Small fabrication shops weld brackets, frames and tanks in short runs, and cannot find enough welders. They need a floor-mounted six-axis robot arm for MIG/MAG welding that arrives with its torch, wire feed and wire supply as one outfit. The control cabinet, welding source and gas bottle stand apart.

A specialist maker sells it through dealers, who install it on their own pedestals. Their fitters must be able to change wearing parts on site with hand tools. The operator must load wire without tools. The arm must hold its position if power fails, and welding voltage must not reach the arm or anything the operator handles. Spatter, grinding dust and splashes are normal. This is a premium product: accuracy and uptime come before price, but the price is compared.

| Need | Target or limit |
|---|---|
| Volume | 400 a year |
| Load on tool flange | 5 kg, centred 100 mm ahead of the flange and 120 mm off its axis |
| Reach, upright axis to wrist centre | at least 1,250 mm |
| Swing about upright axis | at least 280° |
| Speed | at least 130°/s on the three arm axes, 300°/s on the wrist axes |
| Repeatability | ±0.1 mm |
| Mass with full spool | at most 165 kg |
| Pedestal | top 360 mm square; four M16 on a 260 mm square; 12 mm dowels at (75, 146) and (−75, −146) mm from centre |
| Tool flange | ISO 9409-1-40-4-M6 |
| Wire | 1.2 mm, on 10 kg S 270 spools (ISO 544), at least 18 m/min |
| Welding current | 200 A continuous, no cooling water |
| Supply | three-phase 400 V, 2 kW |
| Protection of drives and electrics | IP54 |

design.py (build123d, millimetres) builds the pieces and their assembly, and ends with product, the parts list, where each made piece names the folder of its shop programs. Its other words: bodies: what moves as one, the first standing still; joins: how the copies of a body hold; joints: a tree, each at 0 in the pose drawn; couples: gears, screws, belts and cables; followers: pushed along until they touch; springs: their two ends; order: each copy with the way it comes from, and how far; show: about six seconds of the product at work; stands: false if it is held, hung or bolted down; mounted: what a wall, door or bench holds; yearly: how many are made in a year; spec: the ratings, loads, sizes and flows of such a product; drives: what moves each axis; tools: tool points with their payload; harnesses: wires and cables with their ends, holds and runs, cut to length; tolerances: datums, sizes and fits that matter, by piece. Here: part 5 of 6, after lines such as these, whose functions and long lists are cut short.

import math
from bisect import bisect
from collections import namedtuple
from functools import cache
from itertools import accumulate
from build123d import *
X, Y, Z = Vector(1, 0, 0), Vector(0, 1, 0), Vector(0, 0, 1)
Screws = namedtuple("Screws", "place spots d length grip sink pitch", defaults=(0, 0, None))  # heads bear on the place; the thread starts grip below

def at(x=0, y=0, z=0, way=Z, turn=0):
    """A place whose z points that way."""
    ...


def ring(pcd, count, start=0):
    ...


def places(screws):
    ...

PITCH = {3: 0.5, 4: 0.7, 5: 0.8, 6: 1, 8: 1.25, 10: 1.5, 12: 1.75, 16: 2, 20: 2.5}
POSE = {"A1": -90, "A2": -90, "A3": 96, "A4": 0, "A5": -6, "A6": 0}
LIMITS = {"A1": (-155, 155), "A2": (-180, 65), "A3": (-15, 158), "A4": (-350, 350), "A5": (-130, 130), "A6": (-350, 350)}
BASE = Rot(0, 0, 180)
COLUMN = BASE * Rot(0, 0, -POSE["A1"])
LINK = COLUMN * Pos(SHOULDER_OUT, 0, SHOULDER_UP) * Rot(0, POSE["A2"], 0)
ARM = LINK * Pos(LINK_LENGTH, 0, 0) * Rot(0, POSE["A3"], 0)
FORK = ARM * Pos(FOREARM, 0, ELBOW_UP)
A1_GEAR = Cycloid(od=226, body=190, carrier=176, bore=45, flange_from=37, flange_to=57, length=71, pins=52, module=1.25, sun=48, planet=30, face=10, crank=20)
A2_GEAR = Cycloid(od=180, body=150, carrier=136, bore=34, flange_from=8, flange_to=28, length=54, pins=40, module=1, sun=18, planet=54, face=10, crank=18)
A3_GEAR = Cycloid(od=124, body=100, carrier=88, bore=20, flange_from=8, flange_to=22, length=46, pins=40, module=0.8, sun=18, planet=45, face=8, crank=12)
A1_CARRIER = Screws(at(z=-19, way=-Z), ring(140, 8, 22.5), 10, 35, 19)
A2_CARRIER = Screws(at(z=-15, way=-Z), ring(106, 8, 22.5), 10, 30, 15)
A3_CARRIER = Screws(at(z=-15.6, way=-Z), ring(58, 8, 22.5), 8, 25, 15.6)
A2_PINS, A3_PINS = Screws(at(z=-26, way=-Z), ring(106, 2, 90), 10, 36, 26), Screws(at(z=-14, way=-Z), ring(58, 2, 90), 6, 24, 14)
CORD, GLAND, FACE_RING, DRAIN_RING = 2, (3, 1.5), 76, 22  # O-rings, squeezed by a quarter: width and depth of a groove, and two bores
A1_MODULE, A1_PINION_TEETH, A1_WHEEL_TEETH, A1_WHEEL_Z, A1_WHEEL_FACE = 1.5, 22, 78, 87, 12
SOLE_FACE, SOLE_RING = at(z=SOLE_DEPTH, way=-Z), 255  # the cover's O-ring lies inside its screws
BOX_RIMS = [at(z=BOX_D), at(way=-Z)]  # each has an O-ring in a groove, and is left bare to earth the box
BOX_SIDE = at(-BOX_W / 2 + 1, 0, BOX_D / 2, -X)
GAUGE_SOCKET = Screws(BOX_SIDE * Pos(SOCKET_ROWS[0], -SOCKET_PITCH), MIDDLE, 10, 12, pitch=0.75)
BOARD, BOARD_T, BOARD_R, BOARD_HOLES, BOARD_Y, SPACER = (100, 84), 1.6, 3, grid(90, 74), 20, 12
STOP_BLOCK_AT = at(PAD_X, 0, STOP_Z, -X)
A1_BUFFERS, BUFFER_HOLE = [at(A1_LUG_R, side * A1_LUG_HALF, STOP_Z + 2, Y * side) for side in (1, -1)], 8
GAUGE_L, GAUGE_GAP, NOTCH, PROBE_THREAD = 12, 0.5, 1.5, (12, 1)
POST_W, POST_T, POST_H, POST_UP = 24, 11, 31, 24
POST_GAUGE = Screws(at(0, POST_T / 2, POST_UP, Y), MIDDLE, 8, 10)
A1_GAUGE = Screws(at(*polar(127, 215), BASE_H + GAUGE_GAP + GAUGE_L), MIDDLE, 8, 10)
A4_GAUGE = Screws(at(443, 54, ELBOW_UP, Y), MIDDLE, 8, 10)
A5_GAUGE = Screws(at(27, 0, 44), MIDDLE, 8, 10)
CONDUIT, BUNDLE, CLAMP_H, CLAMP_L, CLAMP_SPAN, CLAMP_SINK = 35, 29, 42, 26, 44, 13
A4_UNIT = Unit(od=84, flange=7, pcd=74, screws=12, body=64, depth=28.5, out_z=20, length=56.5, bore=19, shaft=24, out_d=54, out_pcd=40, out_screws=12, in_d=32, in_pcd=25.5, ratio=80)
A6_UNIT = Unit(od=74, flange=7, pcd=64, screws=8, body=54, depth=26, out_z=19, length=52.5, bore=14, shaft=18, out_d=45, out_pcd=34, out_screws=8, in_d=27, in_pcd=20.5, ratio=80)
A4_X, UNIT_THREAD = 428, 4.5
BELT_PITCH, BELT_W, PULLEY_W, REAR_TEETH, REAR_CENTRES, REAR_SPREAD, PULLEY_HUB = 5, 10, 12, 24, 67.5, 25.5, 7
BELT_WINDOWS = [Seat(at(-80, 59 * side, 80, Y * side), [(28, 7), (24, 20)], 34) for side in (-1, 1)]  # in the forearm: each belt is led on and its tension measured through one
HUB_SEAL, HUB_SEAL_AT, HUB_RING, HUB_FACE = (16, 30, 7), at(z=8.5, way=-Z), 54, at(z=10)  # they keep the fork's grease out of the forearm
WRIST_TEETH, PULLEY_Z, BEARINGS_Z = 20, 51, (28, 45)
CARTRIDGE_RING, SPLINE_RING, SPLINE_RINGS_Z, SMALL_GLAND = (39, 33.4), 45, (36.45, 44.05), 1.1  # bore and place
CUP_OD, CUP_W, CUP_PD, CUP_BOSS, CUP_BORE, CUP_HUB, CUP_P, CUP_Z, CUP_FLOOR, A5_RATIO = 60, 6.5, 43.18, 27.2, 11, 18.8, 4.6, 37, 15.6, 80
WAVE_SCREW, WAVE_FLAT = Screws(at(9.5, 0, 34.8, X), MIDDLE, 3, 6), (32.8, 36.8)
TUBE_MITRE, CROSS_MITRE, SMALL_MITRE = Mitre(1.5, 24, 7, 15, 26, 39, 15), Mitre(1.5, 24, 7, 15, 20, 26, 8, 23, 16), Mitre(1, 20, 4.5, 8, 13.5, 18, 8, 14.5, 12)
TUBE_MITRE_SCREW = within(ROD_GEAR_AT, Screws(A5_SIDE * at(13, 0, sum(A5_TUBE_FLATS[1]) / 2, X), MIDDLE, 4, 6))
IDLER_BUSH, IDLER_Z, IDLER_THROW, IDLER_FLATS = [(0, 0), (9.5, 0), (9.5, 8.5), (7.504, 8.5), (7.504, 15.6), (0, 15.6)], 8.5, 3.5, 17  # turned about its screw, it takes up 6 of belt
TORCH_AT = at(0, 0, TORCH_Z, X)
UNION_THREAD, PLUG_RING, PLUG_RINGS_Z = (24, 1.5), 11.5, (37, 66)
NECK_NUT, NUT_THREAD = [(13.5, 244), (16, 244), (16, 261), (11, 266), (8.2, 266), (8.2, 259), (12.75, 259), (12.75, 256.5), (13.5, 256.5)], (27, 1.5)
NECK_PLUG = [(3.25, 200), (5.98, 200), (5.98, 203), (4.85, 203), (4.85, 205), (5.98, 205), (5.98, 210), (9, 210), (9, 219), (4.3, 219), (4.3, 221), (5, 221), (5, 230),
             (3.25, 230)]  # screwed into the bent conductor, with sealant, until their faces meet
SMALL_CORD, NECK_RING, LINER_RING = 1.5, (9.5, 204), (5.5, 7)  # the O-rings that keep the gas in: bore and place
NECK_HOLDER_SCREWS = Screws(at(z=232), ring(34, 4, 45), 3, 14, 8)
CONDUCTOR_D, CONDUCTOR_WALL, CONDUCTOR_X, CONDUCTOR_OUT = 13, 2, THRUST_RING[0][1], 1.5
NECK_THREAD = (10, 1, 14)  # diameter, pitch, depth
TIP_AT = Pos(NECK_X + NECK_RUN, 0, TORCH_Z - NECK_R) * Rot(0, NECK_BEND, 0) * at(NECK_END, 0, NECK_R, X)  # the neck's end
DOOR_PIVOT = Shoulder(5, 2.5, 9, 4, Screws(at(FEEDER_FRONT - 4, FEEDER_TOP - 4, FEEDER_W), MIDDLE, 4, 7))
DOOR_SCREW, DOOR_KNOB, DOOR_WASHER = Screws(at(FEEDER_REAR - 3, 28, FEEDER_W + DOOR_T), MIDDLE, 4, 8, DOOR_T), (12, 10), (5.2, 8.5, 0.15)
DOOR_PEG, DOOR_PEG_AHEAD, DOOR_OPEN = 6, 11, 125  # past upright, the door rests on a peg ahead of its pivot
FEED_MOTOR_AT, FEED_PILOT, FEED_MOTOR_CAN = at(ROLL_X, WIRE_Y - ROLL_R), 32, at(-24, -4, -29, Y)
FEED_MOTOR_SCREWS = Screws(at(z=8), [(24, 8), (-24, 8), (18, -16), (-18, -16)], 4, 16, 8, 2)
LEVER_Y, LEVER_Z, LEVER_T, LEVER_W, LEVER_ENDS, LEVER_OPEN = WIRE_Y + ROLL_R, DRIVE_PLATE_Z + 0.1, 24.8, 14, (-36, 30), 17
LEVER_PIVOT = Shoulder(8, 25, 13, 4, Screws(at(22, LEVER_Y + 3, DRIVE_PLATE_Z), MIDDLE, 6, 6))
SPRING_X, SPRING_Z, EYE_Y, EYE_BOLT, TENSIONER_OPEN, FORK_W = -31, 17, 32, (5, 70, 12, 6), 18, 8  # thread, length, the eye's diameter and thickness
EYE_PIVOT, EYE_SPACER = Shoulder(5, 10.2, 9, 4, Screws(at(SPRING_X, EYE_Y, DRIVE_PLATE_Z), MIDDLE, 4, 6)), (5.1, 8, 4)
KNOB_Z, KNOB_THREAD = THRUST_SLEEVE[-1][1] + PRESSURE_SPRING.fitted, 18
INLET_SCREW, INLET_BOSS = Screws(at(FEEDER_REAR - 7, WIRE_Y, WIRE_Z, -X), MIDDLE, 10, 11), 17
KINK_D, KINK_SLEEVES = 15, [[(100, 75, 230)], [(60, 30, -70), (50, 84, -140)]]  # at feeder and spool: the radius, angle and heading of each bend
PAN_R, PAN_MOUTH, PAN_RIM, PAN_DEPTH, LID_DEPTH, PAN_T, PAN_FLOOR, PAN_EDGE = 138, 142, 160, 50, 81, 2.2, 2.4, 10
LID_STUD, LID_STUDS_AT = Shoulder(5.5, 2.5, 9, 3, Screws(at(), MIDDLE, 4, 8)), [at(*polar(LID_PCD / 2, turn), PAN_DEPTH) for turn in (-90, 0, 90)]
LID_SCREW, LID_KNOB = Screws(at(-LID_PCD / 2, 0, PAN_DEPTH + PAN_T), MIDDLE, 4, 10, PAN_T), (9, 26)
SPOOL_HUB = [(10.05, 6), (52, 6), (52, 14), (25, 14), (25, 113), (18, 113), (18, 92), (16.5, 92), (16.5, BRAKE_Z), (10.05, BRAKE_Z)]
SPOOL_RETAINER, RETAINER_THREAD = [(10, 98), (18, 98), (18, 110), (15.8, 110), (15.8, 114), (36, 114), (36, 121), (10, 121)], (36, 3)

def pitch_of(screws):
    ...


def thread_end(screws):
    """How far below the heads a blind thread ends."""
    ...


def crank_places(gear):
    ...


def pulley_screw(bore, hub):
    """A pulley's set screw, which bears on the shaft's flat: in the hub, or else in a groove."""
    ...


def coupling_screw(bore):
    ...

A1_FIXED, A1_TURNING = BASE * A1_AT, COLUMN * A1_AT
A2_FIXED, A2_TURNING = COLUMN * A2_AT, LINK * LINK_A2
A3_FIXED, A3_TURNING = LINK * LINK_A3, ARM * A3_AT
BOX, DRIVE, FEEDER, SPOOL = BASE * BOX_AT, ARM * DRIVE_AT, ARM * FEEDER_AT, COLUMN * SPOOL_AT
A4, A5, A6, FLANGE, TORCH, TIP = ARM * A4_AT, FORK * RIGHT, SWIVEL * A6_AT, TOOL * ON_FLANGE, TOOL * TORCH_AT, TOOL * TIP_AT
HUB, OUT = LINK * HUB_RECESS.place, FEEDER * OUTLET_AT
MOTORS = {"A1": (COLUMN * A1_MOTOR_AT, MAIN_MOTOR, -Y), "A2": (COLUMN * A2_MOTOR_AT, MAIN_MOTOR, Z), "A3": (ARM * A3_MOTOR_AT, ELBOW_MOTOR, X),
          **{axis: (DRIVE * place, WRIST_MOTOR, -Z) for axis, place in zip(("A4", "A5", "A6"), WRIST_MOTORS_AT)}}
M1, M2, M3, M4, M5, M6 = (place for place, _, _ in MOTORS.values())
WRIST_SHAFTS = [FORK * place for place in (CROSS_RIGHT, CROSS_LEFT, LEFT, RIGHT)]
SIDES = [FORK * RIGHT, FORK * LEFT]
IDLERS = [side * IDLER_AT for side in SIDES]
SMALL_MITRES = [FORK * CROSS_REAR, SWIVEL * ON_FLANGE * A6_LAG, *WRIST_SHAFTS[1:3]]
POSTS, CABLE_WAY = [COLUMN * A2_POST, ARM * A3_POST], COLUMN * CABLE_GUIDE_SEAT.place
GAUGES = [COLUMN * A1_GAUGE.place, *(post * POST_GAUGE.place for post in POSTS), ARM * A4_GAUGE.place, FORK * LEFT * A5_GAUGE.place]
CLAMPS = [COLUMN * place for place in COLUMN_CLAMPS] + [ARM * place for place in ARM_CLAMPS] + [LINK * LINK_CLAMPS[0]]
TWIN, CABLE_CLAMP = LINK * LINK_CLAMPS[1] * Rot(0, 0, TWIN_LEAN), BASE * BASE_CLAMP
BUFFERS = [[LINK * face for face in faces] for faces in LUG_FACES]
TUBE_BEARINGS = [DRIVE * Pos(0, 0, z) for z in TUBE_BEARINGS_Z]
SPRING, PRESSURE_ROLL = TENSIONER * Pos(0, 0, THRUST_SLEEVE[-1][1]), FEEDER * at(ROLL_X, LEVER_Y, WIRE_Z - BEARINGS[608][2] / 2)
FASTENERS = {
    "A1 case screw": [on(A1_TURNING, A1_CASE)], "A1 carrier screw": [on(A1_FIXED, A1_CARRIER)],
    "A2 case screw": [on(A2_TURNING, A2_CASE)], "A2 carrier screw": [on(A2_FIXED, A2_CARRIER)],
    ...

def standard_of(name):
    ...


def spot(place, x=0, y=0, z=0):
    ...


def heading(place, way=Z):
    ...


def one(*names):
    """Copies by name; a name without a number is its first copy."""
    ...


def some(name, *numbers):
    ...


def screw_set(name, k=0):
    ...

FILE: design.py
def all_of(*names):
    return [copy for name in names for k in range(len(FASTENERS[name])) for copy in screw_set(name, k)]


def rings(name, *numbers):
    return some(f"{name} inner ring", *numbers) + some(f"{name} outer ring", *numbers)


def put(copies, place=None, way=Z, travel=40):
    return {"put": copies, "from": heading(place, way), "travel": travel} if place else {"put": copies}


def tighten(name, k=0):
    screws = FASTENERS[name][k]
    return put(screw_set(name, k), screws.place, Z, screws.length + screws.sink + 3)


def build(name, steps, place, way=Z, travel=60):
    """A group that is built aside and then fitted."""
    return [{"group": name, "steps": steps}, put([f"@{name}"], place, way, travel)]


def hinge(name, carrier, moves, place, way=Z, **words):
    limits = {"range": [limit - POSE[name] for limit in LIMITS[name]]} if name in LIMITS else {}
    return {"name": name, "type": "hinge", "on": carrier, "moves": moves, "at": spot(place), "axis": heading(place, way), **limits, **words}


def shaft(name, carrier, place, way=Z, **words):
    return hinge(name, carrier, name, place, way, **words)


def couple(follows, drive, between, **words):
    return {"follows": follows, "drive": drive, "between": one(*between), **words}


def thread(male, d, pitch, start, end, place=Location()):
    return {"male": male, "d": d, "pitch": pitch, "from": spot(place, z=start), "to": spot(place, z=end)}


def threads(screws, depth=0):
    return [thread(False, screws.d, pitch_of(screws), -screws.grip, -(screws.grip + depth if depth else thread_end(screws)), place) for place in places(screws)]


def made(material, finish, *names, **words):
    return {name: {"folder": name.lower().replace(" ", "_"), "material": material, "finish": finish, **words} for name in names}


def bought(what, material, finish, grams, **words):
    return {"bought": what, "material": material, "finish": finish, "grams": grams, **words}


def motor_parts(name, what, grams, housings, stator="copper"):
    inside = {"stator": ("laminated steel, copper", stator), "rotor": ("steel, neodymium magnets", "bright steel"), "bearings": ("bearing steel", "ground steel"),
              "brake": ("mild steel S235", "zinc steel"), "resolver": ("laminated steel, copper", "brass")}
    return {**{f"{housing} motor housing": bought(what, "aluminium", BLACK, grams[0]) for housing in housings},
            **{f"{name} motor {part}": bought(what, material, finish, weight) for (part, (material, finish)), weight in zip(inside.items(), grams[1:])}}


def stator_side(name, k=1, housing=None):
    return [housing or f"{name} motor housing-{k}", *(f"{name} motor {part}-{k}" for part in ("stator", "bearings", "brake", "resolver"))]


def cycloid_parts(axis, what, grams, screws):
    return {f"{axis} reducer case": bought(what, "alloy steel", ORANGE, grams[0]),
            f"{axis} reducer carrier": bought(what, "alloy steel", "grey steel", grams[1], threads=threads(screws)),
            f"{axis} reducer bearings": bought(what, "bearing steel", "ground steel", grams[2]),
            f"{axis} reducer discs": bought(what, "bearing steel", "bright steel", grams[3]),
            f"{axis} reducer crank": bought(what, "alloy steel", "blackened steel", grams[4])}


def cycloid(axis):
    return one(*(f"{axis} reducer {part}" for part in ("case", "carrier", "bearings", "discs", "crank", "crank-2")))


def gauges(*numbers):
    return [copy for name in ("Gauge cartridge", "Gauge feeler", "Feeler spring", "Feeler clip", "Gauge cap") for copy in some(name, *numbers)]


def earth_screws(*numbers):
    return some("Earth screw", *numbers) + some("Earth screw washer", *numbers)


def unit_parts(axis, what, unit, grams):
    low = at(z=unit.out_z + 1 - unit.length, way=-Z)
    return {f"{axis} reducer housing": bought(what, "alloy steel", "bright steel", grams[0]),
            f"{axis} reducer output": bought(what, "bearing steel", "bright steel", grams[1], threads=threads(Screws(at(z=unit.out_z), ring(unit.out_pcd, unit.out_screws), 3, 0), UNIT_THREAD)),
            f"{axis} reducer input": bought(what, "alloy steel", "bright steel", grams[2], threads=threads(Screws(low, ring(unit.in_pcd, 6), 3, 0), UNIT_THREAD))}


def fastener(name):
    first = FASTENERS[name][0]
    if standard_of(name) != "DIN908":
        return {"bought": f"{standard_of(name)} M{first.d}x{first.length}", **({"finish": SCREW_FINISH[name]} if name in SCREW_FINISH else {})}
    return bought(f"screw plug DIN908 M{first.d}x{first.pitch}, steel, magnetic, with captive seal", "mild steel S235", "zinc steel", {10: 7, 14: 19}[first.d],
                  threads=[thread(True, first.d, first.pitch, 0, -first.length)])


def pulley(teeth, bore, hub, rims, grams):
    screw = pulley_screw(bore, hub)
    return bought(f"toothed pulley T5, {teeth} teeth, {rims}, short hub, bored {bore} H7 and tapped M4", "aluminium", "aluminium", grams, threads=threads(screw, screw.length))


ORANGE, BLACK, CREAM = "#f2600f paint", "black paint", "#d9d6b0 paint"
SCREW_FINISH = {**dict.fromkeys(("A2 case screw", "A3 case screw", "A6 unit screw"), ORANGE), **dict.fromkeys(("Torch arm screw", "Holder foot screw", "Earth bolt", "Socket screw", "Feeder screw"), "zinc steel")}
# The castings are used as cast: their walls are sized for stiffness, their stops and screw seats for 90 MPa
CAST, ALUMINIUM, STEEL, SHEET, BRASS, ACETAL = "aluminium A356", "aluminium 6061-T6", "steel C45", "mild steel S235", "brass C360", "acetal (POM)"
SERVO = "AC servo motor 400 V, {}, with resolver, winding sensor and 24 V holding brake {} N m"
A1_REDUCER = "cycloidal reducer, hollow size 50, 33.5 to 1, 490 N m, with angular contact main bearings and seal"
A5_REDUCER = "strain wave reducer kit, size 17, cup type, 80 to 1, 22 N m, solid wave generator bored 8, recessed 23 and tapped M3"
FEED_MOTOR = "wire feed worm gear motor 24 V 96 W, 220 rpm, 2.2 N m, with encoder"
SHOCK_SENSOR = "in-line torch shock sensor 350 A, with insulating housing, bellows and opening contact"
FEEDER_PLUG = "push-in torch cable plug 350 A, with captive insulating union nut M24 x 1.5, kink boot and 4-pin M8 signal socket"
TORCH_END = "push-in torch cable plug 350 A, with captive union nut M24 x 1.5 and two signal pins"
A1_STATOR, A2_STATOR, A3_STATOR = stator_side("Main", 1, "A1 motor housing-1"), stator_side("Main", 2, "A2 motor housing-1"), stator_side("A3")
A1_RATIO = A1_GEAR.pins * A1_GEAR.planet / A1_GEAR.sun + 1

pieces = {
    **made(CAST, BLACK, "Base frame", "Connector box"),
    **made(CAST, ORANGE, "Link arm", "Wrist fork", "Swivel housing", "Belt cover"),
    **made(CAST, ORANGE, "Column", threads=threads(A1_GAUGE, 10.5)),
    **made(CAST, ORANGE, "Forearm", threads=threads(A4_GAUGE, 11.5)),
    **made("case-hardening steel 16MnCr5", "bright steel", "A1 pinion", "A2 pinion", "A3 pinion"),
    **made(ALUMINIUM, "aluminium", "Hub cover", "Bearing cartridge", "A5 bearing cap", "Torch clamp"),
    **made(ALUMINIUM, ORANGE, "Motor plate", "Motor stool"),
    **made(SHEET, "zinc steel", "Feeder stand"),
    **made(ALUMINIUM, "#26282a paint", "Torch arm", "Torch holder"),
    **made(STEEL, "bright steel", "Cable tube", "A4 drive tube", "A4 input hub", "A4 output hub", "A5 gear carrier",
           "Cup clamp", "Wave shaft", "A5 cross shaft", "A6 cross shaft", "A6 input shaft", "Idler bush", "Feed roll", "Roll hub"),
    **made("hardened shaft steel", "ground steel", "A5 drive tube", "A6 drive rod"),
    **made("sintered bronze", "bronze", "Steady bush"),
    **made("stainless steel 304", "stainless steel", "Trunnion shim"),
    **made("stainless steel 303", "stainless steel", "Gauge feeler"),
    **made(STEEL, "bright steel", "Trunnion", threads=threads(A5_GAUGE, 11)),
    **made(STEEL, "nickel", "Tool flange"),
    **made(STEEL, "blackened steel", "Stop block"),
    **made(STEEL, "zinc steel", "Spool spindle"),
    **made(STEEL, "zinc steel", "Gauge cartridge", threads=[thread(True, 8, 1.25, -2.5, -8.5), thread(True, *PROBE_THREAD, 3.5, 9)]),
    **made(ALUMINIUM, ORANGE, "Gauge post", threads=threads(POST_GAUGE, POST_T)),
    **made(ACETAL, "white plastic", "Gauge cap", threads=[thread(False, *PROBE_THREAD, 2, 10.5)]),
    **made("TPU", "white rubber", "A1 buffer"), **made("TPU", "#d8601c rubber", "A2 buffer", "A3 buffer"),  # polyurethane of 95 Shore A
    **made("PA12", "black plastic", "Cable guide"),
    **made(ALUMINIUM, "aluminium", "Pressure lever"),
    **made(ACETAL, "black plastic", "Spool hub", threads=[thread(False, *RETAINER_THREAD, SPOOL_HUB[5][1], SPOOL_HUB[6][1])]),
    **made(ACETAL, "black plastic", "Spool retainer", threads=[thread(True, *RETAINER_THREAD, 98, 110)]),
    **made(ACETAL, "black plastic", "Thrust sleeve"),
    **made("PA6-GF30", "#8c8c88 plastic", "Feeder housing", threads=threads(INLET_SCREW, INLET_SCREW.length)),
    **made(ACETAL, "#8c8c88 plastic", "Feeder door"),
    **made(ACETAL, "black plastic", "Wire guide", threads=[thread(True, 10, 1.5, -3, -11)]),
    **made(SHEET, BLACK, "Box lid", "Feeder bracket"),
    **made(SHEET, "zinc steel", "Sole cover"), **made("structural steel S355", "zinc steel", "Drive plate"),
    **made("structural steel S355", CREAM, "Spool plate"),
    **made("ABS", "#d9d6b0 plastic", "Spindle guard"),
    **made("ABS", "#7d7f7c plastic", "Spool shell"),
    **made("PETG", "clear", "Spool lid"),
    **made("rubber NBR", "black rubber", "Cover gasket"),
    **made("FR4", "green", "Converter board"),
    **made("spring steel", "steel", "Pressure spring", "Feeler spring"),
    **made("phenolic laminate", "#787a78 plastic", "Torch adapter", "Insulating bush", "Thrust ring", "Roll bush", "Tyre bush"),
    **made("PTFE", "white plastic", "Insulator"),
    **made(BRASS, "nickel", "Neck holder", threads=[thread(True, *NUT_THREAD, 242, 254)]),
    **made(BRASS, "nickel", "Neck nut", threads=[thread(False, *NUT_THREAD, 244, 256.5)]),
    **made(BRASS, "brass", "Nozzle seat", "Neck collar"),
    **made(BRASS, "brass", "Neck plug", threads=[thread(True, *NECK_THREAD[:2], NECK_PLUG[-3][1], NECK_PLUG[-1][1])]),
    **made(BRASS, "brass", "Power outlet", threads=[thread(True, *UNION_THREAD, 43, 32)]),
    **made(BRASS, "brass", "Tip holder", threads=[thread(True, *NECK_THREAD[:2], -0.5, -10), thread(False, 6, 1, 44, 33)]),
    **made("stainless steel 304", "stainless steel", "Torch neck"),
    **made("copper", "copper", "Neck conductor", threads=[thread(False, *NECK_THREAD[:2], CONDUCTOR_OUT, CONDUCTOR_OUT - NECK_THREAD[2], TIP_AT),
                                                          thread(False, *NECK_THREAD[:2], CONDUCTOR_X, CONDUCTOR_X + NECK_THREAD[2], TORCH_AT)]),
    **made("copper", "copper", "Contact tip", threads=[thread(True, 6, 1, 42, 36)]),
    **made(STEEL, "bright steel", "Pressure tyre"),
    **motor_parts("Main", SERVO.format("1.6 kW, 5 N m, 3100 rpm", 8), (2010, 2350, 1490, 130, 1600, 85), ("A1", "A2")),
    **motor_parts("A3", SERVO.format("0.75 kW, 2.4 N m, 4000 rpm", 4), (985, 1475, 780, 100, 425, 85), ("A3",), "bright steel"),
    **motor_parts("Wrist", SERVO.format("0.4 kW, 0.64 N m, 6000 rpm", 1), (510, 420, 297, 36, 235, 85), ("Wrist",)),
    **cycloid_parts("A1", A1_REDUCER, (3750, 6750, 550, 4100, 255), A1_CARRIER),
    "A1 reducer centre gear": bought(A1_REDUCER, "alloy steel", "blackened steel", 1000),
    **cycloid_parts("A2", "cycloidal reducer, size 60, 120 to 1, 600 N m, with angular contact main bearings and seal", (2120, 2990, 360, 1760, 280), A2_CARRIER),
    **cycloid_parts("A3", "cycloidal reducer, size 20, 100 to 1, 167 N m, with angular contact main bearings and seal", (920, 940, 200, 665, 100), A3_CARRIER),
    **unit_parts("A4", "strain wave reducer, hollow unit 17, 80 to 1, 22 N m, bore 19", A4_UNIT, (680, 200, 120)),
    **unit_parts("A6", "strain wave reducer, hollow unit 14, 80 to 1, 7.8 N m, bore 14", A6_UNIT, (483, 142, 74)),
    "A5 circular spline": bought(A5_REDUCER, "cast iron", "grey steel", 75),
    "A5 flexspline": bought(A5_REDUCER, "alloy steel", "bright steel", 30),
    "A5 wave generator": bought(A5_REDUCER, "bearing steel", "bright steel", 45, threads=threads(WAVE_SCREW, WAVE_SCREW.length)),
    **{f"{name} {side} ring": {"bought": f"BEARING {size}"} for name, size in (("Shaft bearing", 688), ("Pilot bearing", 685), ("Tube bearing", 6902), ("Idler", 6902), ("Pressure roll", 608))
       for side in ("inner", "outer")},
    **{f"{name} {side} ring": bought(f"thin section bearing {size}, radial, {load} kN, sealed", "bearing steel", "ground steel", grams)
       for name, size, load, grams in (("Large bearing", "50 x 65 x 7", 6.1, 26), ("Cheek bearing", "30 x 42 x 7", 2.9, 13)) for side in ("inner", "outer")},
    "Tube needle bearing": bought("drawn cup needle bearing HK1616 2RS, 16 x 22 x 16, sealed", "bearing steel", "bright steel", 14),
    "Rod needle bearing": bought("drawn cup needle bearing HK0810 RS, 8 x 12 x 10, sealed", "bearing steel", "bright steel", 3),
    "Tube mitre gear": bought("mitre gear module 1.5, 24 teeth, hardened, bore 15, tapped M4", "alloy steel", "blackened steel", 77, threads=threads(TUBE_MITRE_SCREW, 5.5)),
    "Cross mitre gear": bought("mitre gear module 1.5, 24 teeth, hardened, bore 8, cross hole 2.5", "alloy steel", "blackened steel", 45),
    "Small mitre gear": bought("mitre gear module 1, 20 teeth, hardened, bore 8, cross hole 2.5", "alloy steel", "blackened steel", 11),
    **{name: bought(f"slotted spring pin ISO 8752 2.5 x {gear.pin_length}, heavy duty, 4.38 kN", "spring steel", "oiled spring steel", grams, flexible=True)
       for name, gear, grams in (("Gear pin", SMALL_MITRE, 0.27), ("Long gear pin", CROSS_MITRE, 0.37))},
    "Cup pin": bought("slotted spring pin ISO 8752 4 x 12, heavy duty, 11.24 kN", "spring steel", "oiled spring steel", 0.7, flexible=True),
    **{f"{axis} carrier pin": bought(f"slotted spring pin ISO 8752 {pins.d} x {pins.length}, heavy duty, {load} kN", "spring steel", "oiled spring steel", grams)
       for axis, pins, load, grams in (("A2", A2_PINS, 70.16, 14), ("A3", A3_PINS, 26.04, 3.3))},

    "Carrier washer": {"bought": "ISO7089 M10"}, "A3 carrier washer": {"bought": "ISO7089 M8"},
    "Thrust washer": bought("thrust washer 8 x 14 x 1, sintered bronze", "sintered bronze", "bronze", 0.7),
    "Motor pulley": pulley(REAR_TEETH, 10, PULLEY_HUB, "no rims", 36),
    "Wrist pulley": pulley(WRIST_TEETH, 8, 1, "no rims", 21), "Head pulley": pulley(WRIST_TEETH, 8, 1, "two rims", 22),
    "A4 tube pulley": bought(f"toothed pulley T5, {REAR_TEETH} teeth, steel, no hub, bored 26 H7", STEEL, "blackened steel", 44),
    "A5 tube pulley": pulley(REAR_TEETH, 15, PULLEY_HUB, "two rims", 31),
    "Rear belt": bought("timing belt T5, 10 wide, endless, 255 long, 51 teeth", "rubber", "black rubber", 6, flexible=True),
    "Wrist belt": bought("timing belt T5, 10 wide, endless, 340 long, 68 teeth", "rubber", "black rubber", 8, flexible=True),
    **{f"Coupling {end} hub": bought(f"jaw coupling hub 20, bore {bore}", "aluminium", "aluminium", 8, threads=threads(coupling_screw(bore), 6)) for end, bore in (("motor", 10), ("rod", 8))},
    "Coupling spider": bought("jaw coupling spider 20, backlash-free", "polyurethane", "red plastic", 2),
    "Tube seal": bought("rotary shaft seal 45 x 62 x 8, type A, nbr", "rubber", "black rubber", 20),
    "Hub seal": bought("rotary shaft seal 16 x 30 x 7, type A, nbr", "rubber", "black rubber", 5),
    "Shaft seal": bought("rotary shaft seal 8 x 14 x 4, type A, nbr", "rubber", "black rubber", 0.7),
    **{f"{name} O ring": {"bought": f"ORING {bore}x{CORD}"} for name, bore in (("A1", A1_GEAR.body - 3), ("A2", A2_GEAR.body - 3), ("A3", A3_GEAR.body - 3), ("Cover", 131),
                                                                           ("Motor", FACE_RING), ("Carrier", FACE_RING), ("Drain", DRAIN_RING), ("Sole", SOLE_RING), ("Hub", HUB_RING), ("Cartridge", CARTRIDGE_RING[0]))},
    **{f"{name} O ring": {"bought": f"ORING {bore}x{SMALL_CORD}"} for name, bore in (("Neck", NECK_RING[0]), ("Liner", LINER_RING[0]), ("Spline", SPLINE_RING), ("A6", A6_UNIT.body), ("Plug", PLUG_RING))},
    "Box O ring": bought("O-ring 175 x 2, NBR", "rubber", "black rubber", 2),
    "Grommet": bought("split sealing grommet 42 x 16 for 13 cables, NBR", "rubber", "black rubber", 19),
    **{f"{name} cap": bought(f"sealing end cap {size}, NBR on steel", "rubber", "black rubber", grams)
       for name, size, grams in (("Core", "40 x 7", 12), ("Fork", "52 x 7", 20), ("Window", "28 x 7", 7), ("Cover", "16 x 4", 2))},
    "Plate dowel": {"bought": "ISO2338 5x16"}, "Flange dowel": {"bought": "ISO2338 6x12"}, "Index pin": {"bought": "ISO2338 4x10"}, "Feeler clip": {"bought": "DIN6799 2.3"},
    "Lid nut": {"bought": "ISO10511 M4"}, "Spindle nut": {"bought": "ISO4032 M16"}, "Guide nut": {"bought": "ISO4035 M10"},
    "Earth washer": {"bought": "ISO7089 M8"}, "Earth screw washer": {"bought": "ISO7089 M5"}, "Pressure roll pin": {"bought": "ISO2338 8x20"},
    "Door insert": {"bought": "INSERT M4x8"}, "Outlet insert": {"bought": "INSERT M4x8"}, "Feeder nut": {"bought": "ISO4032 M5"},
    "Motor washer": {"bought": "ISO7089 M4"}, "Fork washer": {"bought": "ISO7089 M5"}, "Torch arm washer": {"bought": "ISO7089 M6"},
    "Clamp sleeve": bought("distance sleeve 10 x 6.4, 40 long", SHEET, "zinc steel", 14),
    "Clip sleeve": bought("distance sleeve 10 x 6.4, 15 long", SHEET, "zinc steel", 5.4), "Liner clip": bought("P-clip 8 for M6, 12 wide", "PA6", "black plastic", 1.2),
    **{f"{name} sleeve": bought(f"wire liner end nipple 8 with kink sleeve 15 x {round(sum(math.radians(angle) * radius for radius, angle, _ in bends), -1):g}, EPDM", "rubber", "black rubber", 28)
       for name, bends in zip(("Feeder", "Spool"), KINK_SLEEVES)},
    "A5 buffer": bought("push-in buffer 12 x 3, polyurethane", "polyurethane", "black rubber", 0.5),
    "Spindle washer": bought("large or penny washer M8, 30 x 1.5, zinc steel", SHEET, "zinc steel", 7.7),
    "Brake washer": bought("wave spring washer 20 x 28 x 0.3, for 20 mm shaft, 40 N", "spring steel", "bright steel", 0.7, flexible=True),
    "Brake shim": bought("shim ring DIN988 20 x 28 x 0.5", SHEET, "bright steel", 1.2),
    "Roll shim": bought("shim ring 8 x 12 x 0.4", SHEET, "bright steel", 0.2),
    "Gear shim": bought("shim ring 15 x 19 x 1", SHEET, "bright steel", 0.8),
    "Board spacer": bought(f"brass board spacer M3 x {SPACER}, tapped through", BRASS, "brass", 2, threads=[thread(False, 3, 0.5, 0, SPACER)]),
    **{name: bought(f"shoulder screw M{pivot.screw.d} with a ground shoulder {pivot.d} x {pivot.length}", "alloy steel", "blackened steel", grams,
                    threads=[thread(True, pivot.screw.d, pitch_of(pivot.screw), 0, -pivot.screw.length)])
       for name, pivot, grams in (("Pivot screw", LEVER_PIVOT, 15), ("Eye pivot", EYE_PIVOT, 4), ("Door pivot", DOOR_PIVOT, 3), ("Lid stud", LID_STUD, 2.7))},
    **{name: bought(f"knurled thumb screw M4 x {screw.length}, head {head} x {height}", SHEET, "blackened steel", grams, threads=[thread(True, 4, PITCH[4], 0, -screw.length)])
       for name, screw, (head, height), grams in (("Door screw", DOOR_SCREW, DOOR_KNOB, 9), ("Lid screw", LID_SCREW, LID_KNOB, 13))},
    "Lid press nut": bought("knurled press-in nut M4 with flange, for plastic sheet", BRASS, "brass", 1, threads=[thread(False, 4, PITCH[4], 2, -2)]),
    "Door washer": bought("wave spring washer 5.2 x 8.5 x 0.15, 15 N", "spring steel", "bright steel", 0.05, flexible=True),
    "Eye bolt": bought("swing bolt DIN444 B M5 x 70", SHEET, "zinc steel", 14, threads=[thread(True, 5, PITCH[5], EYE_BOLT[1], EYE_BOLT[1] - 16)]),
    "Eye spacer": bought("distance sleeve 8 x 5.1, 4 long", SHEET, "zinc steel", 0.9),
    "Pressure knob": bought("fluted knob 22 with hub and blind brass bush M5", "PA6", "black plastic", 7, threads=[thread(False, 5, PITCH[5], 0, KNOB_THREAD)]),
    "Conduit clamp": bought(f"split conduit clamp {CONDUIT}, two halves", "PA6", "black plastic", 35),
    "Cable clamp": bought(f"split cable clamp {BUNDLE}, two halves", "PA6", "black plastic", 42),
    "Twin clamp": bought(f"split twin conduit clamp 2 x {CONDUIT}, two halves", "PA6", "black plastic", 45),
    "Motor socket": bought("heavy-duty panel socket 6 B with locking lever, 20 pins, 500 V 16 A, with screen clamps and an earth rail on its leading contact", "aluminium", "#b4b2ac paint", 190),
    "Wrist socket": bought("panel socket M12 power M, 5 pins and earth, screened, with M16 x 1.5 shank, 630 V, 8 A", "brass, nickel plated", "nickel", 28, threads=[thread(True, 16, 1.5, 0, -10)]),
    "Data socket": bought("panel socket M12 A, 8 pins, with M16 x 1.5 shank, 30 V, 2 A", "brass, nickel plated", "nickel", 26, threads=[thread(True, 16, 1.5, 0, -10)]),
    "Gauge socket": bought("panel socket M8, 3 pins, with M10 x 0.75 shank, 30 V, 3 A", "brass, nickel plated", "nickel", 8, threads=[thread(True, GAUGE_SOCKET.d, GAUGE_SOCKET.pitch, 0, -GAUGE_SOCKET.length)]),
    "Shock sensor": bought(SHOCK_SENSOR, "PA6-GF30", "black plastic", 540, threads=threads(NECK_HOLDER_SCREWS)),
    "Shock sensor core": bought(SHOCK_SENSOR, BRASS, "brass", 210, threads=[thread(True, *UNION_THREAD, 60, 70)]),
    "Torch cable boot": bought("kink boot for a torch cable, 34 x 180, EPDM, with the cable inside it", "rubber", "black rubber", 170),
    "Neck sleeve": bought("insulating sleeve 14 x 13, PTFE, 229 long", "PTFE", "white plastic", 10, flexible=True),
    "Cable liner": bought("torch cable liner 3.8 x 1.6, sheathed, with sealing nipple", "spring steel", "bright steel", 12, flexible=True),  # it runs on through the torch cable
    "Feed motor": bought(FEED_MOTOR, "steel", "dark grey paint", 1450, threads=threads(FEED_MOTOR_SCREWS)),
    "Feed motor shaft": bought(FEED_MOTOR, "steel", "bright steel", 45),
    "Gas valve": bought("gas solenoid valve 2/2, 24 V DC 4 W, closed at rest", BRASS, "nickel", 140),
    "Gas fitting": bought("long push-in elbow M5, hose 4, with plastic body", "PBT-GF30", "black plastic", 6, threads=[thread(True, 5, 0.8, 0, -4)]),
    "Torch cable plug": bought(FEEDER_PLUG, "brass, PVC", "#2f62b0 plastic", 330),
    "Torch cable nut": bought(FEEDER_PLUG, "PA6-GF30", "#2f62b0 plastic", 32, threads=[thread(False, *UNION_THREAD, 33, 48)]),
    "Torch end plug": bought(TORCH_END, BRASS, "brass", 28),
    "Torch end nut": bought(TORCH_END, BRASS, "brass", 28, threads=[thread(False, *UNION_THREAD, 69, 56)]),
    "Capillary": bought("capillary tube 3 x 1.5 for 1.2 welding wire, 32 long", BRASS, "brass", 1.4),
    "Neck liner": bought("torch neck liner 3.8 x 1.6, a close-wound spiral of 1.1 wire", "spring steel", "bright steel", 22, flexible=True),
    "Wire spool": bought("spool S 270 with 10 kg of 1.2 welding wire", "steel", "#9a9a96 plastic", 10600),
    **{name: fastener(name) for name in FASTENERS},
}

bodies = {
    "base": one("Base frame"),
    "column": [*one("Column", "A1 reducer case", "A1 reducer bearings", "A1 O ring", "Large bearing outer ring", "Tube seal", "A1 buffer", "A1 buffer-2", "A2 reducer carrier",
                    "A2 reducer discs", "Gauge post", "Spool plate", "Spindle guard", "Spool shell", "Spool lid", "Spool spindle", "Spindle nut", "Brake washer", "Spindle washer", "Wire guide-2", "Guide nut",
                    "Guide set screw-2", "Motor O ring", "Motor O ring-2", "Carrier O ring", "Cable guide", "Grommet"),
               *A1_STATOR, *A2_STATOR, *gauges(1, 2), *some("Carrier washer", *range(9, 17)), *some("A2 carrier pin", 1, 2), *some("Conduit clamp", 1, 2), *some("Lid nut", 1, 2, 3), *some("Lid stud", 1, 2, 3),
               *one("Lid screw", "Lid press nut", "Spool sleeve"), *earth_screws(4, 5), *some("Clamp screw", 1, 2, 3, 4),
               *screw_set("Main motor screw"), *screw_set("Main motor screw", 1), *screw_set("Oil plug"), *screw_set("Post screw"),
               *all_of("A1 case screw", "A2 carrier screw", "Cable guide screw", "Spool plate screw", "Spindle screw", "Guard screw")],
    "link arm": [*one("Link arm", "A2 reducer case", "A2 reducer bearings", "A2 O ring", "Hub cover", "Cover O ring", "A3 reducer case", "A3 reducer bearings", "A3 O ring", "Conduit clamp-5", "Twin clamp",
                      "Twin clamp screw", "Clip sleeve", "Liner clip"), *earth_screws(6, 7),
                 *(copy for name in ("Core cap", "A2 buffer", "A3 buffer") for copy in some(name, 1, 2)), *some("Clamp screw", 5, 6), *some("Oil plug", 2, 3, 4, 5),
                 *all_of("A2 case screw", "A3 case screw", "Hub cover screw")],
    "forearm": [*one("Forearm", "A3 reducer carrier", "A3 reducer discs", "Gauge post-2", "Motor plate", "Motor stool", "Tube bearing outer ring-2", "A4 reducer housing", "Feeder bracket",
                     "Gas valve", "Feeder housing", "Feed motor", "Pivot screw", "Drive plate", "Eye pivot", "Eye spacer", "Wire guide", "Power outlet", "Gas fitting", "Torch cable plug",
                     "Torch cable nut", "Plug O ring", "Door insert", "Door insert-2", "Door pivot", "Door washer", "Door screw",
                     "Guide set screw", "Capillary", "Motor O ring-3", "Carrier O ring-2", "Feeder stand", "Cable liner", "Liner O ring", "Feeder sleeve"), *earth_screws(8),
                *some("Feeder nut", 1, 2), *some("Outlet insert", 1, 2),
                *A3_STATOR, *(copy for k in (1, 2, 3) for copy in stator_side("Wrist", k)), *gauges(3, 4), *some("Conduit clamp", 3, 4), *some("A3 carrier washer", *range(1, 9)), *some("A3 carrier pin", 1, 2),
                *some("Plate dowel", 1, 2), *some("Rear belt", 1, 2), *some("Window cap", 1, 2), *some("Motor washer", *range(1, 13)), *screw_set("Main motor screw", 2), *screw_set("Post screw", 1),
                *all_of("A3 carrier screw", "Wrist motor screw", "Stool screw", "Motor plate screw", "A4 unit screw", "Short clamp screw", "Bracket screw", "Valve screw", "Feeder screw",
                        "Feed motor screw", "Outlet screw", "Power screw", "Stand screw")],
    "wrist": [*one("Wrist fork", "A4 reducer output", "A4 output hub", "Fork cap", "Tube bearing outer ring", "A5 gear carrier", "A5 bearing cap", "A5 circular spline", "Trunnion",
                   "Large bearing inner ring-2", "Cheek bearing inner ring", "Trunnion shim", "Hub seal", "Hub O ring"), *gauges(5), *some("Grease plug", 1, 2), *some("Shaft bearing outer ring", *range(1, 8)),
              *(copy for name in ("Bearing cartridge", "Wrist belt", "Cover gasket", "Belt cover", "Cover cap", "A5 buffer", "Idler bush", "Idler inner ring") for copy in some(name, 1, 2)),
              *some("Fork washer", 1, 2, 3, 4), *some("Shaft seal", 1, 2, 3, 4), *some("Cartridge O ring", 1, 2), *some("Spline O ring", 1, 2),
              *all_of("A4 output screw", "Fork screw", "Cartridge screw", "Cheek screw", "Spline screw", "Idler screw", "Belt cover screw")],
    "swivel": [*one("Swivel housing", "A5 flexspline", "Cup clamp", "Pilot bearing outer ring", "Large bearing outer ring-2", "Cheek bearing outer ring", "A6 reducer housing", "A6 O ring"),
               *some("Cup pin", 1, 2, 3), *some("Grease plug", 3, 4), *all_of("Cup screw", "A6 unit screw")],
    "flange": [*one("Tool flange", "A6 reducer output", "Flange dowel", "Torch adapter", "Torch arm", "Torch holder", "Torch clamp", "Shock sensor", "Neck holder", "Torch neck",
                    "Shock sensor core", "Torch cable boot", "Neck nut", "Neck plug", "Neck O ring", "Thrust ring", "Neck collar", "Neck conductor", "Neck sleeve",
                    "Neck liner", "Insulator", "Nozzle seat", "Tip holder", "Contact tip", "Flange dowel-2", "Torch end plug", "Torch end nut", "Plug O ring-2"),
               *some("Index pin", 1, 2), *some("Insulating bush", 1, 2, 3, 4), *some("Torch arm washer", 1, 2, 3, 4),
               *all_of("Flange screw", "Torch arm screw", "Holder screw", "Holder foot screw", "Torch clamp screw", "Pinch screw", "Neck holder screw")],
    "A1 centre gear": one("A1 reducer centre gear", "Large bearing inner ring"),
    **{f"{axis} crank {k}": [f"{axis} reducer crank-{k}"] for axis in ("A1", "A2", "A3") for k in (1, 2)},
    "A1 rotor": one("Main motor rotor", "A1 pinion", "Pinion set screw"),
    "A2 rotor": one("Main motor rotor-2", "A2 pinion", "Pinion set screw-2"),
    "A3 rotor": one("A3 motor rotor", "A3 pinion", "Pinion set screw-3"),
    "A4 tube": [*one("A4 drive tube", "A4 input hub", "A4 reducer input", "A4 tube pulley"), *some("Tube needle bearing", 1, 2), *some("Tube set screw", 1, 2, 3), *screw_set("Input screw")],
    "A4 rotor": one("Wrist motor rotor", "Motor pulley", "Hub set screw"),
    "A5 wave shaft": one("Wave shaft", "A5 wave generator", "Pilot bearing inner ring", "Shaft bearing inner ring-7", "Head pulley", "Wrist pulley set screw-4", "Wave set screw"),
    "A5 cross shaft": [*one("A5 cross shaft", "Cross mitre gear", "Long gear pin", "Wrist pulley", "Wrist pulley set screw"), *some("Shaft bearing inner ring", 1, 2)],
    "A5 tube": [*one("A5 drive tube", "Tube mitre gear", "Gear shim", "Hub set screw-5", "A5 tube pulley", "Tube set screw-4", "Steady bush"), *some("Tube bearing inner ring", 1, 2), *some("Rod needle bearing", 1, 2)],
    "A5 rotor": one("Wrist motor rotor-2", "Motor pulley-2", "Hub set screw-2"),
    "A6 input": [*one("A6 input shaft", "A6 reducer input", "Small mitre gear-2", "Gear pin-2"), *screw_set("Input screw", 1)],
    "A6 idler": [*one("A6 cross shaft-2", "Small mitre gear-4", "Gear pin-4", "Head pulley-2", "Wrist pulley set screw-3"), *some("Shaft bearing inner ring", 5, 6)],
    "A6 cross shaft": [*one("A6 cross shaft", "Small mitre gear-3", "Gear pin-3", "Wrist pulley-2", "Wrist pulley set screw-2"), *some("Shaft bearing inner ring", 3, 4)],
    "A6 rotor": one("Wrist motor rotor-3", "A6 drive rod", "Thrust washer", "Thrust washer-2", "Small mitre gear", "Gear pin",
                    "Coupling motor hub", "Coupling spider", "Coupling rod hub", "Hub set screw-3", "Hub set screw-4"),
    **{f"belt idler {k}": [f"Idler outer ring-{k}"] for k in (1, 2)},
    "wire feed": one("Feed motor shaft", "Feed roll", "Roll bush", "Roll hub", "Roll set screw"),
    "pressure lever": one("Pressure lever", "Roll shim", "Roll shim-2", "Pressure roll inner ring", "Pressure roll pin"),
    "tensioner": one("Eye bolt", "Pressure spring", "Pressure knob"),
    "thrust sleeve": one("Thrust sleeve"),
    "feeder door": one("Feeder door"),
    "pressure roll": one("Pressure roll outer ring", "Tyre bush", "Pressure tyre"),
    "spool": one("Spool hub", "Brake shim", "Wire spool", "Spool retainer", "Spool drive screw"),
}

pressed = [
    ("Tube seal", "Column"), ("Large bearing inner ring", "A1 reducer centre gear"), ("Grommet", "Cable guide"),
    *(pair for k in (1, 2) for pair in ((f"Core cap-{k}", "Link arm"), (f"A2 buffer-{k}", "Link arm"), (f"A3 buffer-{k}", "Link arm"),
                                        (f"Cover cap-{k}", f"Belt cover-{k}"), (f"Plate dowel-{k}", "Forearm"),
                                        (f"A5 buffer-{k}", "Wrist fork"), (f"Rod needle bearing-{k}", "A5 drive tube"), (f"Tube bearing inner ring-{k}", "A5 drive tube"),
                                        (f"Idler inner ring-{k}", f"Idler bush-{k}"), (f"A1 buffer-{k}", "Column"), (f"Window cap-{k}", "Forearm"),
                                        (f"A2 carrier pin-{k}", "Column"), (f"A2 carrier pin-{k}", "A2 reducer carrier"),
                                        (f"A3 carrier pin-{k}", "Forearm"), (f"A3 carrier pin-{k}", "A3 reducer carrier"))),
    ("Tube needle bearing", "A4 drive tube"), ("Tube needle bearing-2", "A4 drive tube"), ("Tube bearing outer ring", "A4 output hub"),
    ("Hub seal", "A4 output hub"), *zip(some("Shaft seal", 1, 2, 3, 4), ("Bearing cartridge", "Bearing cartridge-2", "Trunnion", "A5 bearing cap")),
    ("Long gear pin", "Cross mitre gear"), ("Long gear pin", "A5 cross shaft"), ("Fork cap", "Wrist fork"),
    *zip(some("Gear pin", 1, 2, 3, 4), some("Small mitre gear", 1, 2, 3, 4)),
    *zip(some("Gear pin", 1, 2, 3, 4), ("A6 drive rod", "A6 input shaft", "A6 cross shaft", "A6 cross shaft-2")),
    *((f"Shaft bearing inner ring-{k + 1}", ("A5 cross shaft", "A6 cross shaft", "A6 cross shaft-2", "Wave shaft")[k // 2]) for k in range(7)),
    *((f"Shaft bearing outer ring-{k + 1}", ("Bearing cartridge", "Bearing cartridge-2", "Trunnion", "A5 bearing cap")[k // 2]) for k in range(7)),
    ("Pilot bearing inner ring", "Wave shaft"), ("Pilot bearing outer ring", "Cup clamp"),
    ("Large bearing outer ring-2", "Swivel housing"), ("Cheek bearing outer ring", "Swivel housing"),
    *((pin, piece) for pin in some("Cup pin", 1, 2, 3) for piece in ("Swivel housing", "A5 flexspline")),
    ("Flange dowel", "Tool flange"), ("Flange dowel-2", "Torch arm"), ("Index pin", "Torch clamp"), ("Index pin-2", "Neck holder"), ("Torch cable boot", "Torch end nut"),
    ("Roll bush", "Roll hub"), ("Feed roll", "Roll bush"), ("Pressure roll pin", "Pressure lever"), ("Door insert", "Feeder housing"), ("Door insert-2", "Feeder housing"),
    ("Outlet insert", "Feeder housing"), ("Outlet insert-2", "Feeder housing"), ("Tyre bush", "Pressure tyre"), ("Lid press nut", "Spool shell"),
]
bonded = [  # with retaining compound; only the first two, whose compound is weak, are ever drawn out again
    ("Large bearing outer ring", "Column"), ("Tube bearing outer ring", "A4 output hub"), ("Pressure roll outer ring", "Tyre bush"),
    ("Cable tube", "A1 reducer carrier"), ("A4 tube pulley", "A4 drive tube"), ("Steady bush", "A5 drive tube"), ("Capillary", "Power outlet"), ("Neck collar", "Torch neck"),
]

joints = [
    hinge("A1", "base", "column", A1_FIXED * Pos(0, 0, A1_GEAR.flange_from), -Z),
    hinge("A2", "column", "link arm", A2_FIXED * Pos(0, 0, A2_GEAR.flange_to), -Z),
    hinge("A3", "link arm", "forearm", A3_FIXED * Pos(0, 0, A3_GEAR.flange_to), -Z),
    hinge("A4", "forearm", "wrist", A4, -Z),
    hinge("A5", "wrist", "swivel", A5, -Z),
    hinge("A6", "swivel", "flange", A6, -Z),
    shaft("A1 centre gear", "column", A1_TURNING * Pos(0, 0, A1_WHEEL_Z)),
    *(shaft(f"{axis} crank {k + 1}", carrier, place * crank * Pos(0, 0, gear.length))
      for axis, carrier, place, gear in (("A1", "base", A1_FIXED, A1_GEAR), ("A2", "column", A2_FIXED, A2_GEAR), ("A3", "forearm", A3_TURNING, A3_GEAR))
      for k, crank in enumerate(crank_places(gear))),
    shaft("A1 rotor", "column", M1), shaft("A2 rotor", "column", M2), shaft("A3 rotor", "forearm", M3),
    shaft("A4 tube", "forearm", A4), shaft("A4 rotor", "forearm", M4),
    shaft("A5 wave shaft", "wrist", A5 * Pos(0, 0, CUP_Z)), shaft("A5 cross shaft", "wrist", WRIST_SHAFTS[0] * Pos(0, 0, CUP_Z)),
    shaft("A5 tube", "wrist", TUBE_BEARINGS[0], -Z), shaft("A5 rotor", "forearm", M5, -Z),  # this rotor also turns once with each turn of A4
    shaft("A6 input", "swivel", A6), shaft("A6 idler", "swivel", WRIST_SHAFTS[2] * Pos(0, 0, CUP_Z)),  # this shaft runs in the fork, and its turns count from the swivel
    shaft("A6 cross shaft", "wrist", WRIST_SHAFTS[1] * Pos(0, 0, CUP_Z)), shaft("A6 rotor", "wrist", M6, -Z),  # this rotor runs in the forearm, and its turns count from the fork
    *(shaft(f"belt idler {k}", "wrist", place * Pos(0, 0, IDLER_Z)) for k, place in enumerate(IDLERS, 1)),  # the belts turn these
    shaft("wire feed", "forearm", FEEDER * FEED_MOTOR_AT, -Z),
    shaft("tensioner", "forearm", FEEDER * EYE_PIVOT.screw.place, range=[0, TENSIONER_OPEN]),
    {**shaft("thrust sleeve", "tensioner", SPRING, range=[-1, 1.5]), "type": "slide"},
    shaft("pressure lever", "forearm", FEEDER * LEVER_PIVOT.screw.place, -Z, range=[0, LEVER_OPEN], after={"tensioner": TENSIONER_OPEN}),
    shaft("feeder door", "forearm", FEEDER * DOOR_PIVOT.screw.place, -Z, range=[0, DOOR_OPEN], holds_by=one("Door washer", "Feeder door")),
    shaft("pressure roll", "pressure lever", PRESSURE_ROLL),
    shaft("spool", "column", SPOOL * Pos(0, 0, PAN_DEPTH), holds_by=one("Brake washer", "Brake shim")),
]

couples = [
    couple("A1 centre gear", "A1", ("A1 reducer centre gear", "A1 reducer carrier"), ratio=A1_RATIO, unit=True),
    couple("A1 rotor", "A1 centre gear", ("A1 pinion", "A1 reducer centre gear"), ratio=A1_WHEEL_TEETH / A1_PINION_TEETH),
    # each crank drives through its eccentrics, the cycloid discs and the ring of pins
    *(couple(f"A1 crank {k}", "A1 centre gear", (f"A1 reducer crank-{k}", "A1 reducer centre gear"), ratio=-A1_GEAR.pins / A1_RATIO) for k in (1, 2)),
    *(couple(f"{axis} crank {k}", axis, (f"{axis} reducer crank-{k}", f"{axis} reducer {part}"), ratio=ratio, unit=True)
      for axis, part, ratio in (("A2", "bearings", -A2_GEAR.pins), ("A3", "discs", A3_GEAR.pins)) for k in (1, 2)),
    *(couple(f"{axis} rotor", f"{axis} crank 1", (f"{axis} pinion", f"{axis} reducer crank"), ratio=-gear.planet / gear.sun) for axis, gear in (("A2", A2_GEAR), ("A3", A3_GEAR))),
    couple("A4 tube", "A4", ("A4 reducer input", "A4 reducer output"), ratio=A4_UNIT.ratio, unit=True),
    couple("A4 rotor", "A4 tube", ("Motor pulley", "A4 tube pulley"), belt="Rear belt-1"),
    couple("A5 wave shaft", "A5", ("A5 wave generator", "A5 flexspline"), ratio=A5_RATIO, unit=True),
    couple("A5 cross shaft", "A5 wave shaft", ("Wrist pulley", "Head pulley"), belt="Wrist belt-1"),
    couple("A5 tube", "A5 cross shaft", ("Tube mitre gear", "Cross mitre gear"), ratio=-1),
    couple("A5 rotor", "A5 tube", ("Motor pulley-2", "A5 tube pulley"), belt="Rear belt-2"),
    couple("A6 input", "A6", ("A6 reducer input", "A6 reducer output"), ratio=A6_UNIT.ratio, unit=True),
    couple("A6 idler", "A6 input", ("Small mitre gear-4", "Small mitre gear-2"), ratio=-1),
    couple("A6 cross shaft", "A6 idler", ("Wrist pulley-2", "Head pulley-2"), belt="Wrist belt-2"),
    couple("A6 rotor", "A6 cross shaft", ("Small mitre gear", "Small mitre gear-3"), ratio=-1),
    couple("pressure roll", "wire feed", ("Pressure tyre", "Feed roll"), friction=True),  # the wire runs between the two, and draws the spool round
]


def motor_steps(axis, k, stator, rotor, travel):
    place = MOTORS[axis][0]
    return [put([f"Motor O ring-{k + 1}"], place, -Z),
            *build(f"{axis} motor", [put([*stator, rotor]), put(one(f"{axis} pinion"), place, Z, 50), tighten("Pinion set screw", k)], place, -Z, travel), tighten("Main motor screw", k)]


def shaft_steps(housing, spindle, gear, pin, k):
    """A housing with its shaft, its seal between two bearings, and its pinned mitre gear."""
    place = WRIST_SHAFTS[k]
    return [put([housing]), put(rings("Shaft bearing", 2 * k + 1), place, -Z), put([spindle], place, -Z, 60), put([f"Shaft seal-{k + 1}"], place),
            put(rings("Shaft bearing", 2 * k + 2), place), put([gear], place, -Z), put([pin], place, X, 20)]


def earth_steps(*numbers):
    return [step for k in numbers for step in (put([f"Earth screw washer-{k}"], FASTENERS["Earth screw"][k - 1].place, Z, 15), tighten("Earth screw", k - 1))]


def gauge_steps(k):
    (cartridge, feeler, spring, clip, cap), place = gauges(k), GAUGES[k - 1]
    return [*build(f"gauge {k}", [put([cartridge]), put([spring], place, Z, 12), put([feeler], place, Z, 25), put([clip], place, -X, 8)], place, Z, 14), put([cap], place, Z, 8)]


order = [
    put(one("Base frame")), put(one("Drain O ring"), BASE),
    *build("column", [put(one("Column")), put(one("Tube seal"), COLUMN, -Z, 90),
                      *build("A1 reducer", [put(cycloid("A1")), *build("centre gear", [put(one("A1 reducer centre gear")), put(rings("Large bearing", 1), COLUMN)], COLUMN),
                                            put(one("A1 O ring"), COLUMN, Z, 60), put(one("Cable tube"), COLUMN, -Z, 150)], COLUMN, -Z, 100),
                      tighten("A1 case screw")], COLUMN, Z, 100),
    put(some("Carrier washer", *range(1, 9)), BASE, -Z), tighten("A1 carrier screw"), tighten("Drain plug"),
    *earth_steps(1, 2, 3, 4, 5), put(one("Earth washer"), BASE, Y), tighten("Earth bolt"),
    put(some("Clamp sleeve", 1, 2), BASE, -Z, 160), put(["Cable clamp-1"], BASE, -Z, 120), tighten("Long clamp screw"),
    put(one("Stop block"), BASE * STOP_BLOCK_AT), tighten("Stop block screw"),
    *(put([f"A1 buffer-{k}"], COLUMN * place, Z, 10) for k, place in enumerate(A1_BUFFERS, 1)),
    put(one("Cable guide"), CABLE_WAY, Z, 150), tighten("Cable guide screw"), put(one("Grommet"), CABLE_WAY),
    put(one("Gauge post"), POSTS[0]), tighten("Post screw"), *gauge_steps(1), *gauge_steps(2),
    *(step for k in (0, 1) for step in (put([f"Conduit clamp-{k + 1}"], CLAMPS[k]), tighten("Clamp screw", k))),
    put(one("Carrier O ring"), A2_FIXED),
    *build("link arm", [put(one("Link arm")), put(some("Core cap", 1, 2), LINK, -Y),
                        *(put([f"A{axis} buffer-{k}"], place, Z, 15) for axis, pair in enumerate(BUFFERS, 2) for k, place in enumerate(pair, 1)),
                        *(step for axis in ("A2", "A3") for step in (*build(f"{axis} reducer", [put(cycloid(axis)), put(one(f"{axis} O ring"), LINK, -Y, 50)], LINK, Y), tighten(f"{axis} case screw")))],
           LINK, -Y),
    put(some("Carrier washer", *range(9, 17)), A2_FIXED, -Z), tighten("A2 carrier screw"), put(some("A2 carrier pin", 1, 2), A2_FIXED, -Z),
    *motor_steps("A1", 0, A1_STATOR, "Main motor rotor-1", 60), *motor_steps("A2", 1, A2_STATOR, "Main motor rotor-2", 160),
    *build("hub cover", [put(one("Hub cover")), put(one("Cover O ring"), HUB, -Z)], HUB), tighten("Hub cover screw"),
    *build("forearm", [put(one("Forearm")), put(["Carrier O ring-2"], A3_TURNING)], ARM, Y),
    put(some("A3 carrier washer", *range(1, 9)), A3_TURNING, -Z, 70), tighten("A3 carrier screw"), put(some("A3 carrier pin", 1, 2), A3_TURNING, -Z, 90),
    *motor_steps("A3", 2, A3_STATOR, "A3 motor rotor-1", 190),
    *(tighten("Oil plug", k) for k in range(3)),  # once the three reducers are filled
    put(["Gauge post-2"], POSTS[1]), tighten("Post screw", 1), *gauge_steps(3),
    {"group": "A4 drive", "steps": [put(one("A4 reducer housing", "A4 reducer input", "A4 reducer output")), put(one("A4 input hub"), A4, -Z), tighten("Input screw"),
                                    *build("A4 tube", [put(one("A4 drive tube")), put(["Tube needle bearing-2"], A4, Z, 240), put(one("Tube needle bearing"), A4, -Z),
                                                       put(one("A4 tube pulley"), A4, -Z)], A4, -Z), *(tighten("Tube set screw", k) for k in range(3))]},
    {"put": ["@A4 drive"], "path": [heading(A4, Z * 60), heading(ARM, -Z * 6), heading(A4, Z * 500)]}, tighten("A4 unit screw"),
    *build("A5 tube", [put(one("A5 drive tube")), put(one("Steady bush"), A4, Z, 330), put(one("Rod needle bearing"), A4), put(["Rod needle bearing-2"], A4, -Z),
                       *build("A4 output hub", [put(one("A4 output hub")), put(one("Hub seal"), A4, -Z), put(rings("Tube bearing", 1), A4)], A4)], A4, Z, 600),
    tighten("A4 output screw"), put(one("Gear shim"), A4), put(one("Tube mitre gear"), A4), tighten("Hub set screw", 4),
    *build("rod", [put(one("A6 drive rod")), put(one("Thrust washer"), A4), put(one("Small mitre gear"), A4), put(one("Gear pin"), SMALL_MITRES[0], X, 20)], A4, Z, 630),
    put(one("Hub O ring"), A4), put(one("Wrist fork"), A4, Z, 70), put(some("Fork washer", 1, 2, 3, 4), A4), tighten("Fork screw"), *gauge_steps(4),
    *(step for k, (axis, gear, pin) in enumerate((("A5", "Cross mitre gear-1", "Long gear pin-1"), ("A6", "Small mitre gear-3", "Gear pin-3"))) for step in (
        *build(f"{axis} cross shaft", [*shaft_steps(f"Bearing cartridge-{k + 1}", f"{axis} cross shaft-1", gear, pin, k), put([f"Cartridge O ring-{k + 1}"], WRIST_SHAFTS[k], -Z)], WRIST_SHAFTS[k]),
        tighten("Cartridge screw", k))),
    put(one("Fork cap"), A4), put(one("A5 buffer"), FORK), put(["A5 buffer-2"], FORK, -Z),
    *build("swivel", [put(one("Swivel housing")), put(rings("Large bearing", 2), SIDES[0]), put(rings("Cheek bearing", 1), SIDES[1]), put(one("A6 O ring"), A6),
                      *build("A6 gear", [put(one("A6 reducer housing", "A6 reducer input", "A6 reducer output")), put(one("A6 input shaft"), A6, -Z), tighten("Input screw", 1),
                                         put(["Small mitre gear-2"], A6, -Z), put(["Gear pin-2"], SMALL_MITRES[1], X, 20)], A6, Z, 100),
                      tighten("A6 unit screw"), put(one("Tool flange"), A6), tighten("Flange screw")], A4, Z, 100),
    put(one("A5 gear carrier"), A5), tighten("Cheek screw"),
    put(one("Trunnion shim"), SIDES[1]), *build("trunnion", shaft_steps("Trunnion-1", "A6 cross shaft-2", "Small mitre gear-4", "Gear pin-4", 2), SIDES[1]), tighten("Cheek screw", 1),
    put(one("A5 flexspline"), A5), put(one("Cup clamp"), A5), tighten("Cup screw"), put(some("Cup pin", 1, 2, 3), A5), put(rings("Pilot bearing", 1), A5),
    put(one("Spline O ring"), A5), put(one("A5 circular spline"), A5),
    *build("wave shaft", [put(one("Wave shaft")), put(one("A5 wave generator"), A5), tighten("Wave set screw"), put(rings("Shaft bearing", 7), A5)], A5),
    *build("A5 bearing cap", [put(one("A5 bearing cap")), put(["Spline O ring-2"], A5, -Z)], A5), tighten("Spline screw"), put(["Shaft seal-4"], A5),
    *(step for k, side in enumerate(SIDES) for step in (
        put([f"Wrist pulley-{k + 1}"], side), tighten("Wrist pulley set screw", k), put([f"Head pulley-{k + 1}"], side), tighten("Wrist pulley set screw", 3 - k), put([f"Wrist belt-{k + 1}"], side),
        *build(f"idler {k + 1}", [put([f"Idler bush-{k + 1}"]), put(rings("Idler", k + 1), side)], side), tighten("Idler screw", k))),
    *gauge_steps(5),
    *(step for k, side in enumerate(SIDES) for step in (
        put([f"Cover gasket-{k + 1}"], side), put([f"Belt cover-{k + 1}"], side), tighten("Belt cover screw", k), put([f"Cover cap-{k + 1}"], side))),
    *(tighten("Grease plug", k) for k in range(3)),  # once the gear rooms of fork and swivel are half full of fluid grease
    put(one("Rear belt"), A4, -Z, 60), put(one("A5 tube pulley"), A4, -Z, 50), tighten("Tube set screw", 3), put(["Rear belt-2"], A4, -Z, 50),
    put(some("Plate dowel", 1, 2), A4, -Z), put(one("Motor plate"), A4, -Z), tighten("Motor plate screw"), put(rings("Tube bearing", 2), A4, -Z),
    put(["Thrust washer-2"], A4, -Z), put(one("Coupling rod hub"), A4, -Z), tighten("Hub set screw", 3), put(one("Coupling spider"), A4, -Z),
    *(step for k in (1, 2) for step in (*build(f"A{k + 3} motor", [put([*stator_side("Wrist", k), f"Wrist motor rotor-{k}"]), put([f"Motor pulley-{k}"], A4), tighten("Hub set screw", k - 1)], A4, -Z),
                                        put(some("Motor washer", *range(4 * k - 3, 4 * k + 1)), A4, -Z, 10), tighten("Wrist motor screw", k - 1))),
    *(put([f"Window cap-{k}"], ARM * seat.place) for k, seat in enumerate(BELT_WINDOWS, 1)),
    put(one("Motor stool"), A4, -Z),
    *build("A6 motor", [put([*stator_side("Wrist", 3), "Wrist motor rotor-3"]), put(one("Coupling motor hub"), A4), tighten("Hub set screw", 2)], A4, -Z),
    put(some("Motor washer", 9, 10, 11, 12), A4, -Z, 10), tighten("Stool screw"),
    *build("box", [put(one("Connector box")), put([*some("Wrist socket", 1, 2, 3), *one("Data socket", "Gauge socket")], BOX * BOX_SIDE),
                   put(one("Motor socket"), BOX * BOX_SIDE), tighten("Socket screw"),
                   *(put([f"Box O ring-{k}"], BOX * rim) for k, rim in enumerate(BOX_RIMS, 1))], BOX),
    *build("box lid", [put(one("Box lid")), put(some("Board spacer", 1, 2, 3, 4), BOX, -Z), tighten("Spacer screw"),
                       put(one("Converter board"), BOX, -Z), tighten("Board screw"), put(["Earth screw washer-9"], BOX, -Z), tighten("Lid earth screw")], BOX), tighten("Box screw"),
    *earth_steps(6, 7, 8), put(one("Conduit clamp-5", "Twin clamp"), LINK, -Y), tighten("Clamp screw", 2),
    put(one("Clip sleeve"), TWIN), put(one("Liner clip"), TWIN), tighten("Twin clamp screw"),
    put(one("Feeder bracket"), ARM, -Y, 130), tighten("Bracket screw"), put(one("Feeder stand"), ARM), tighten("Stand screw"),
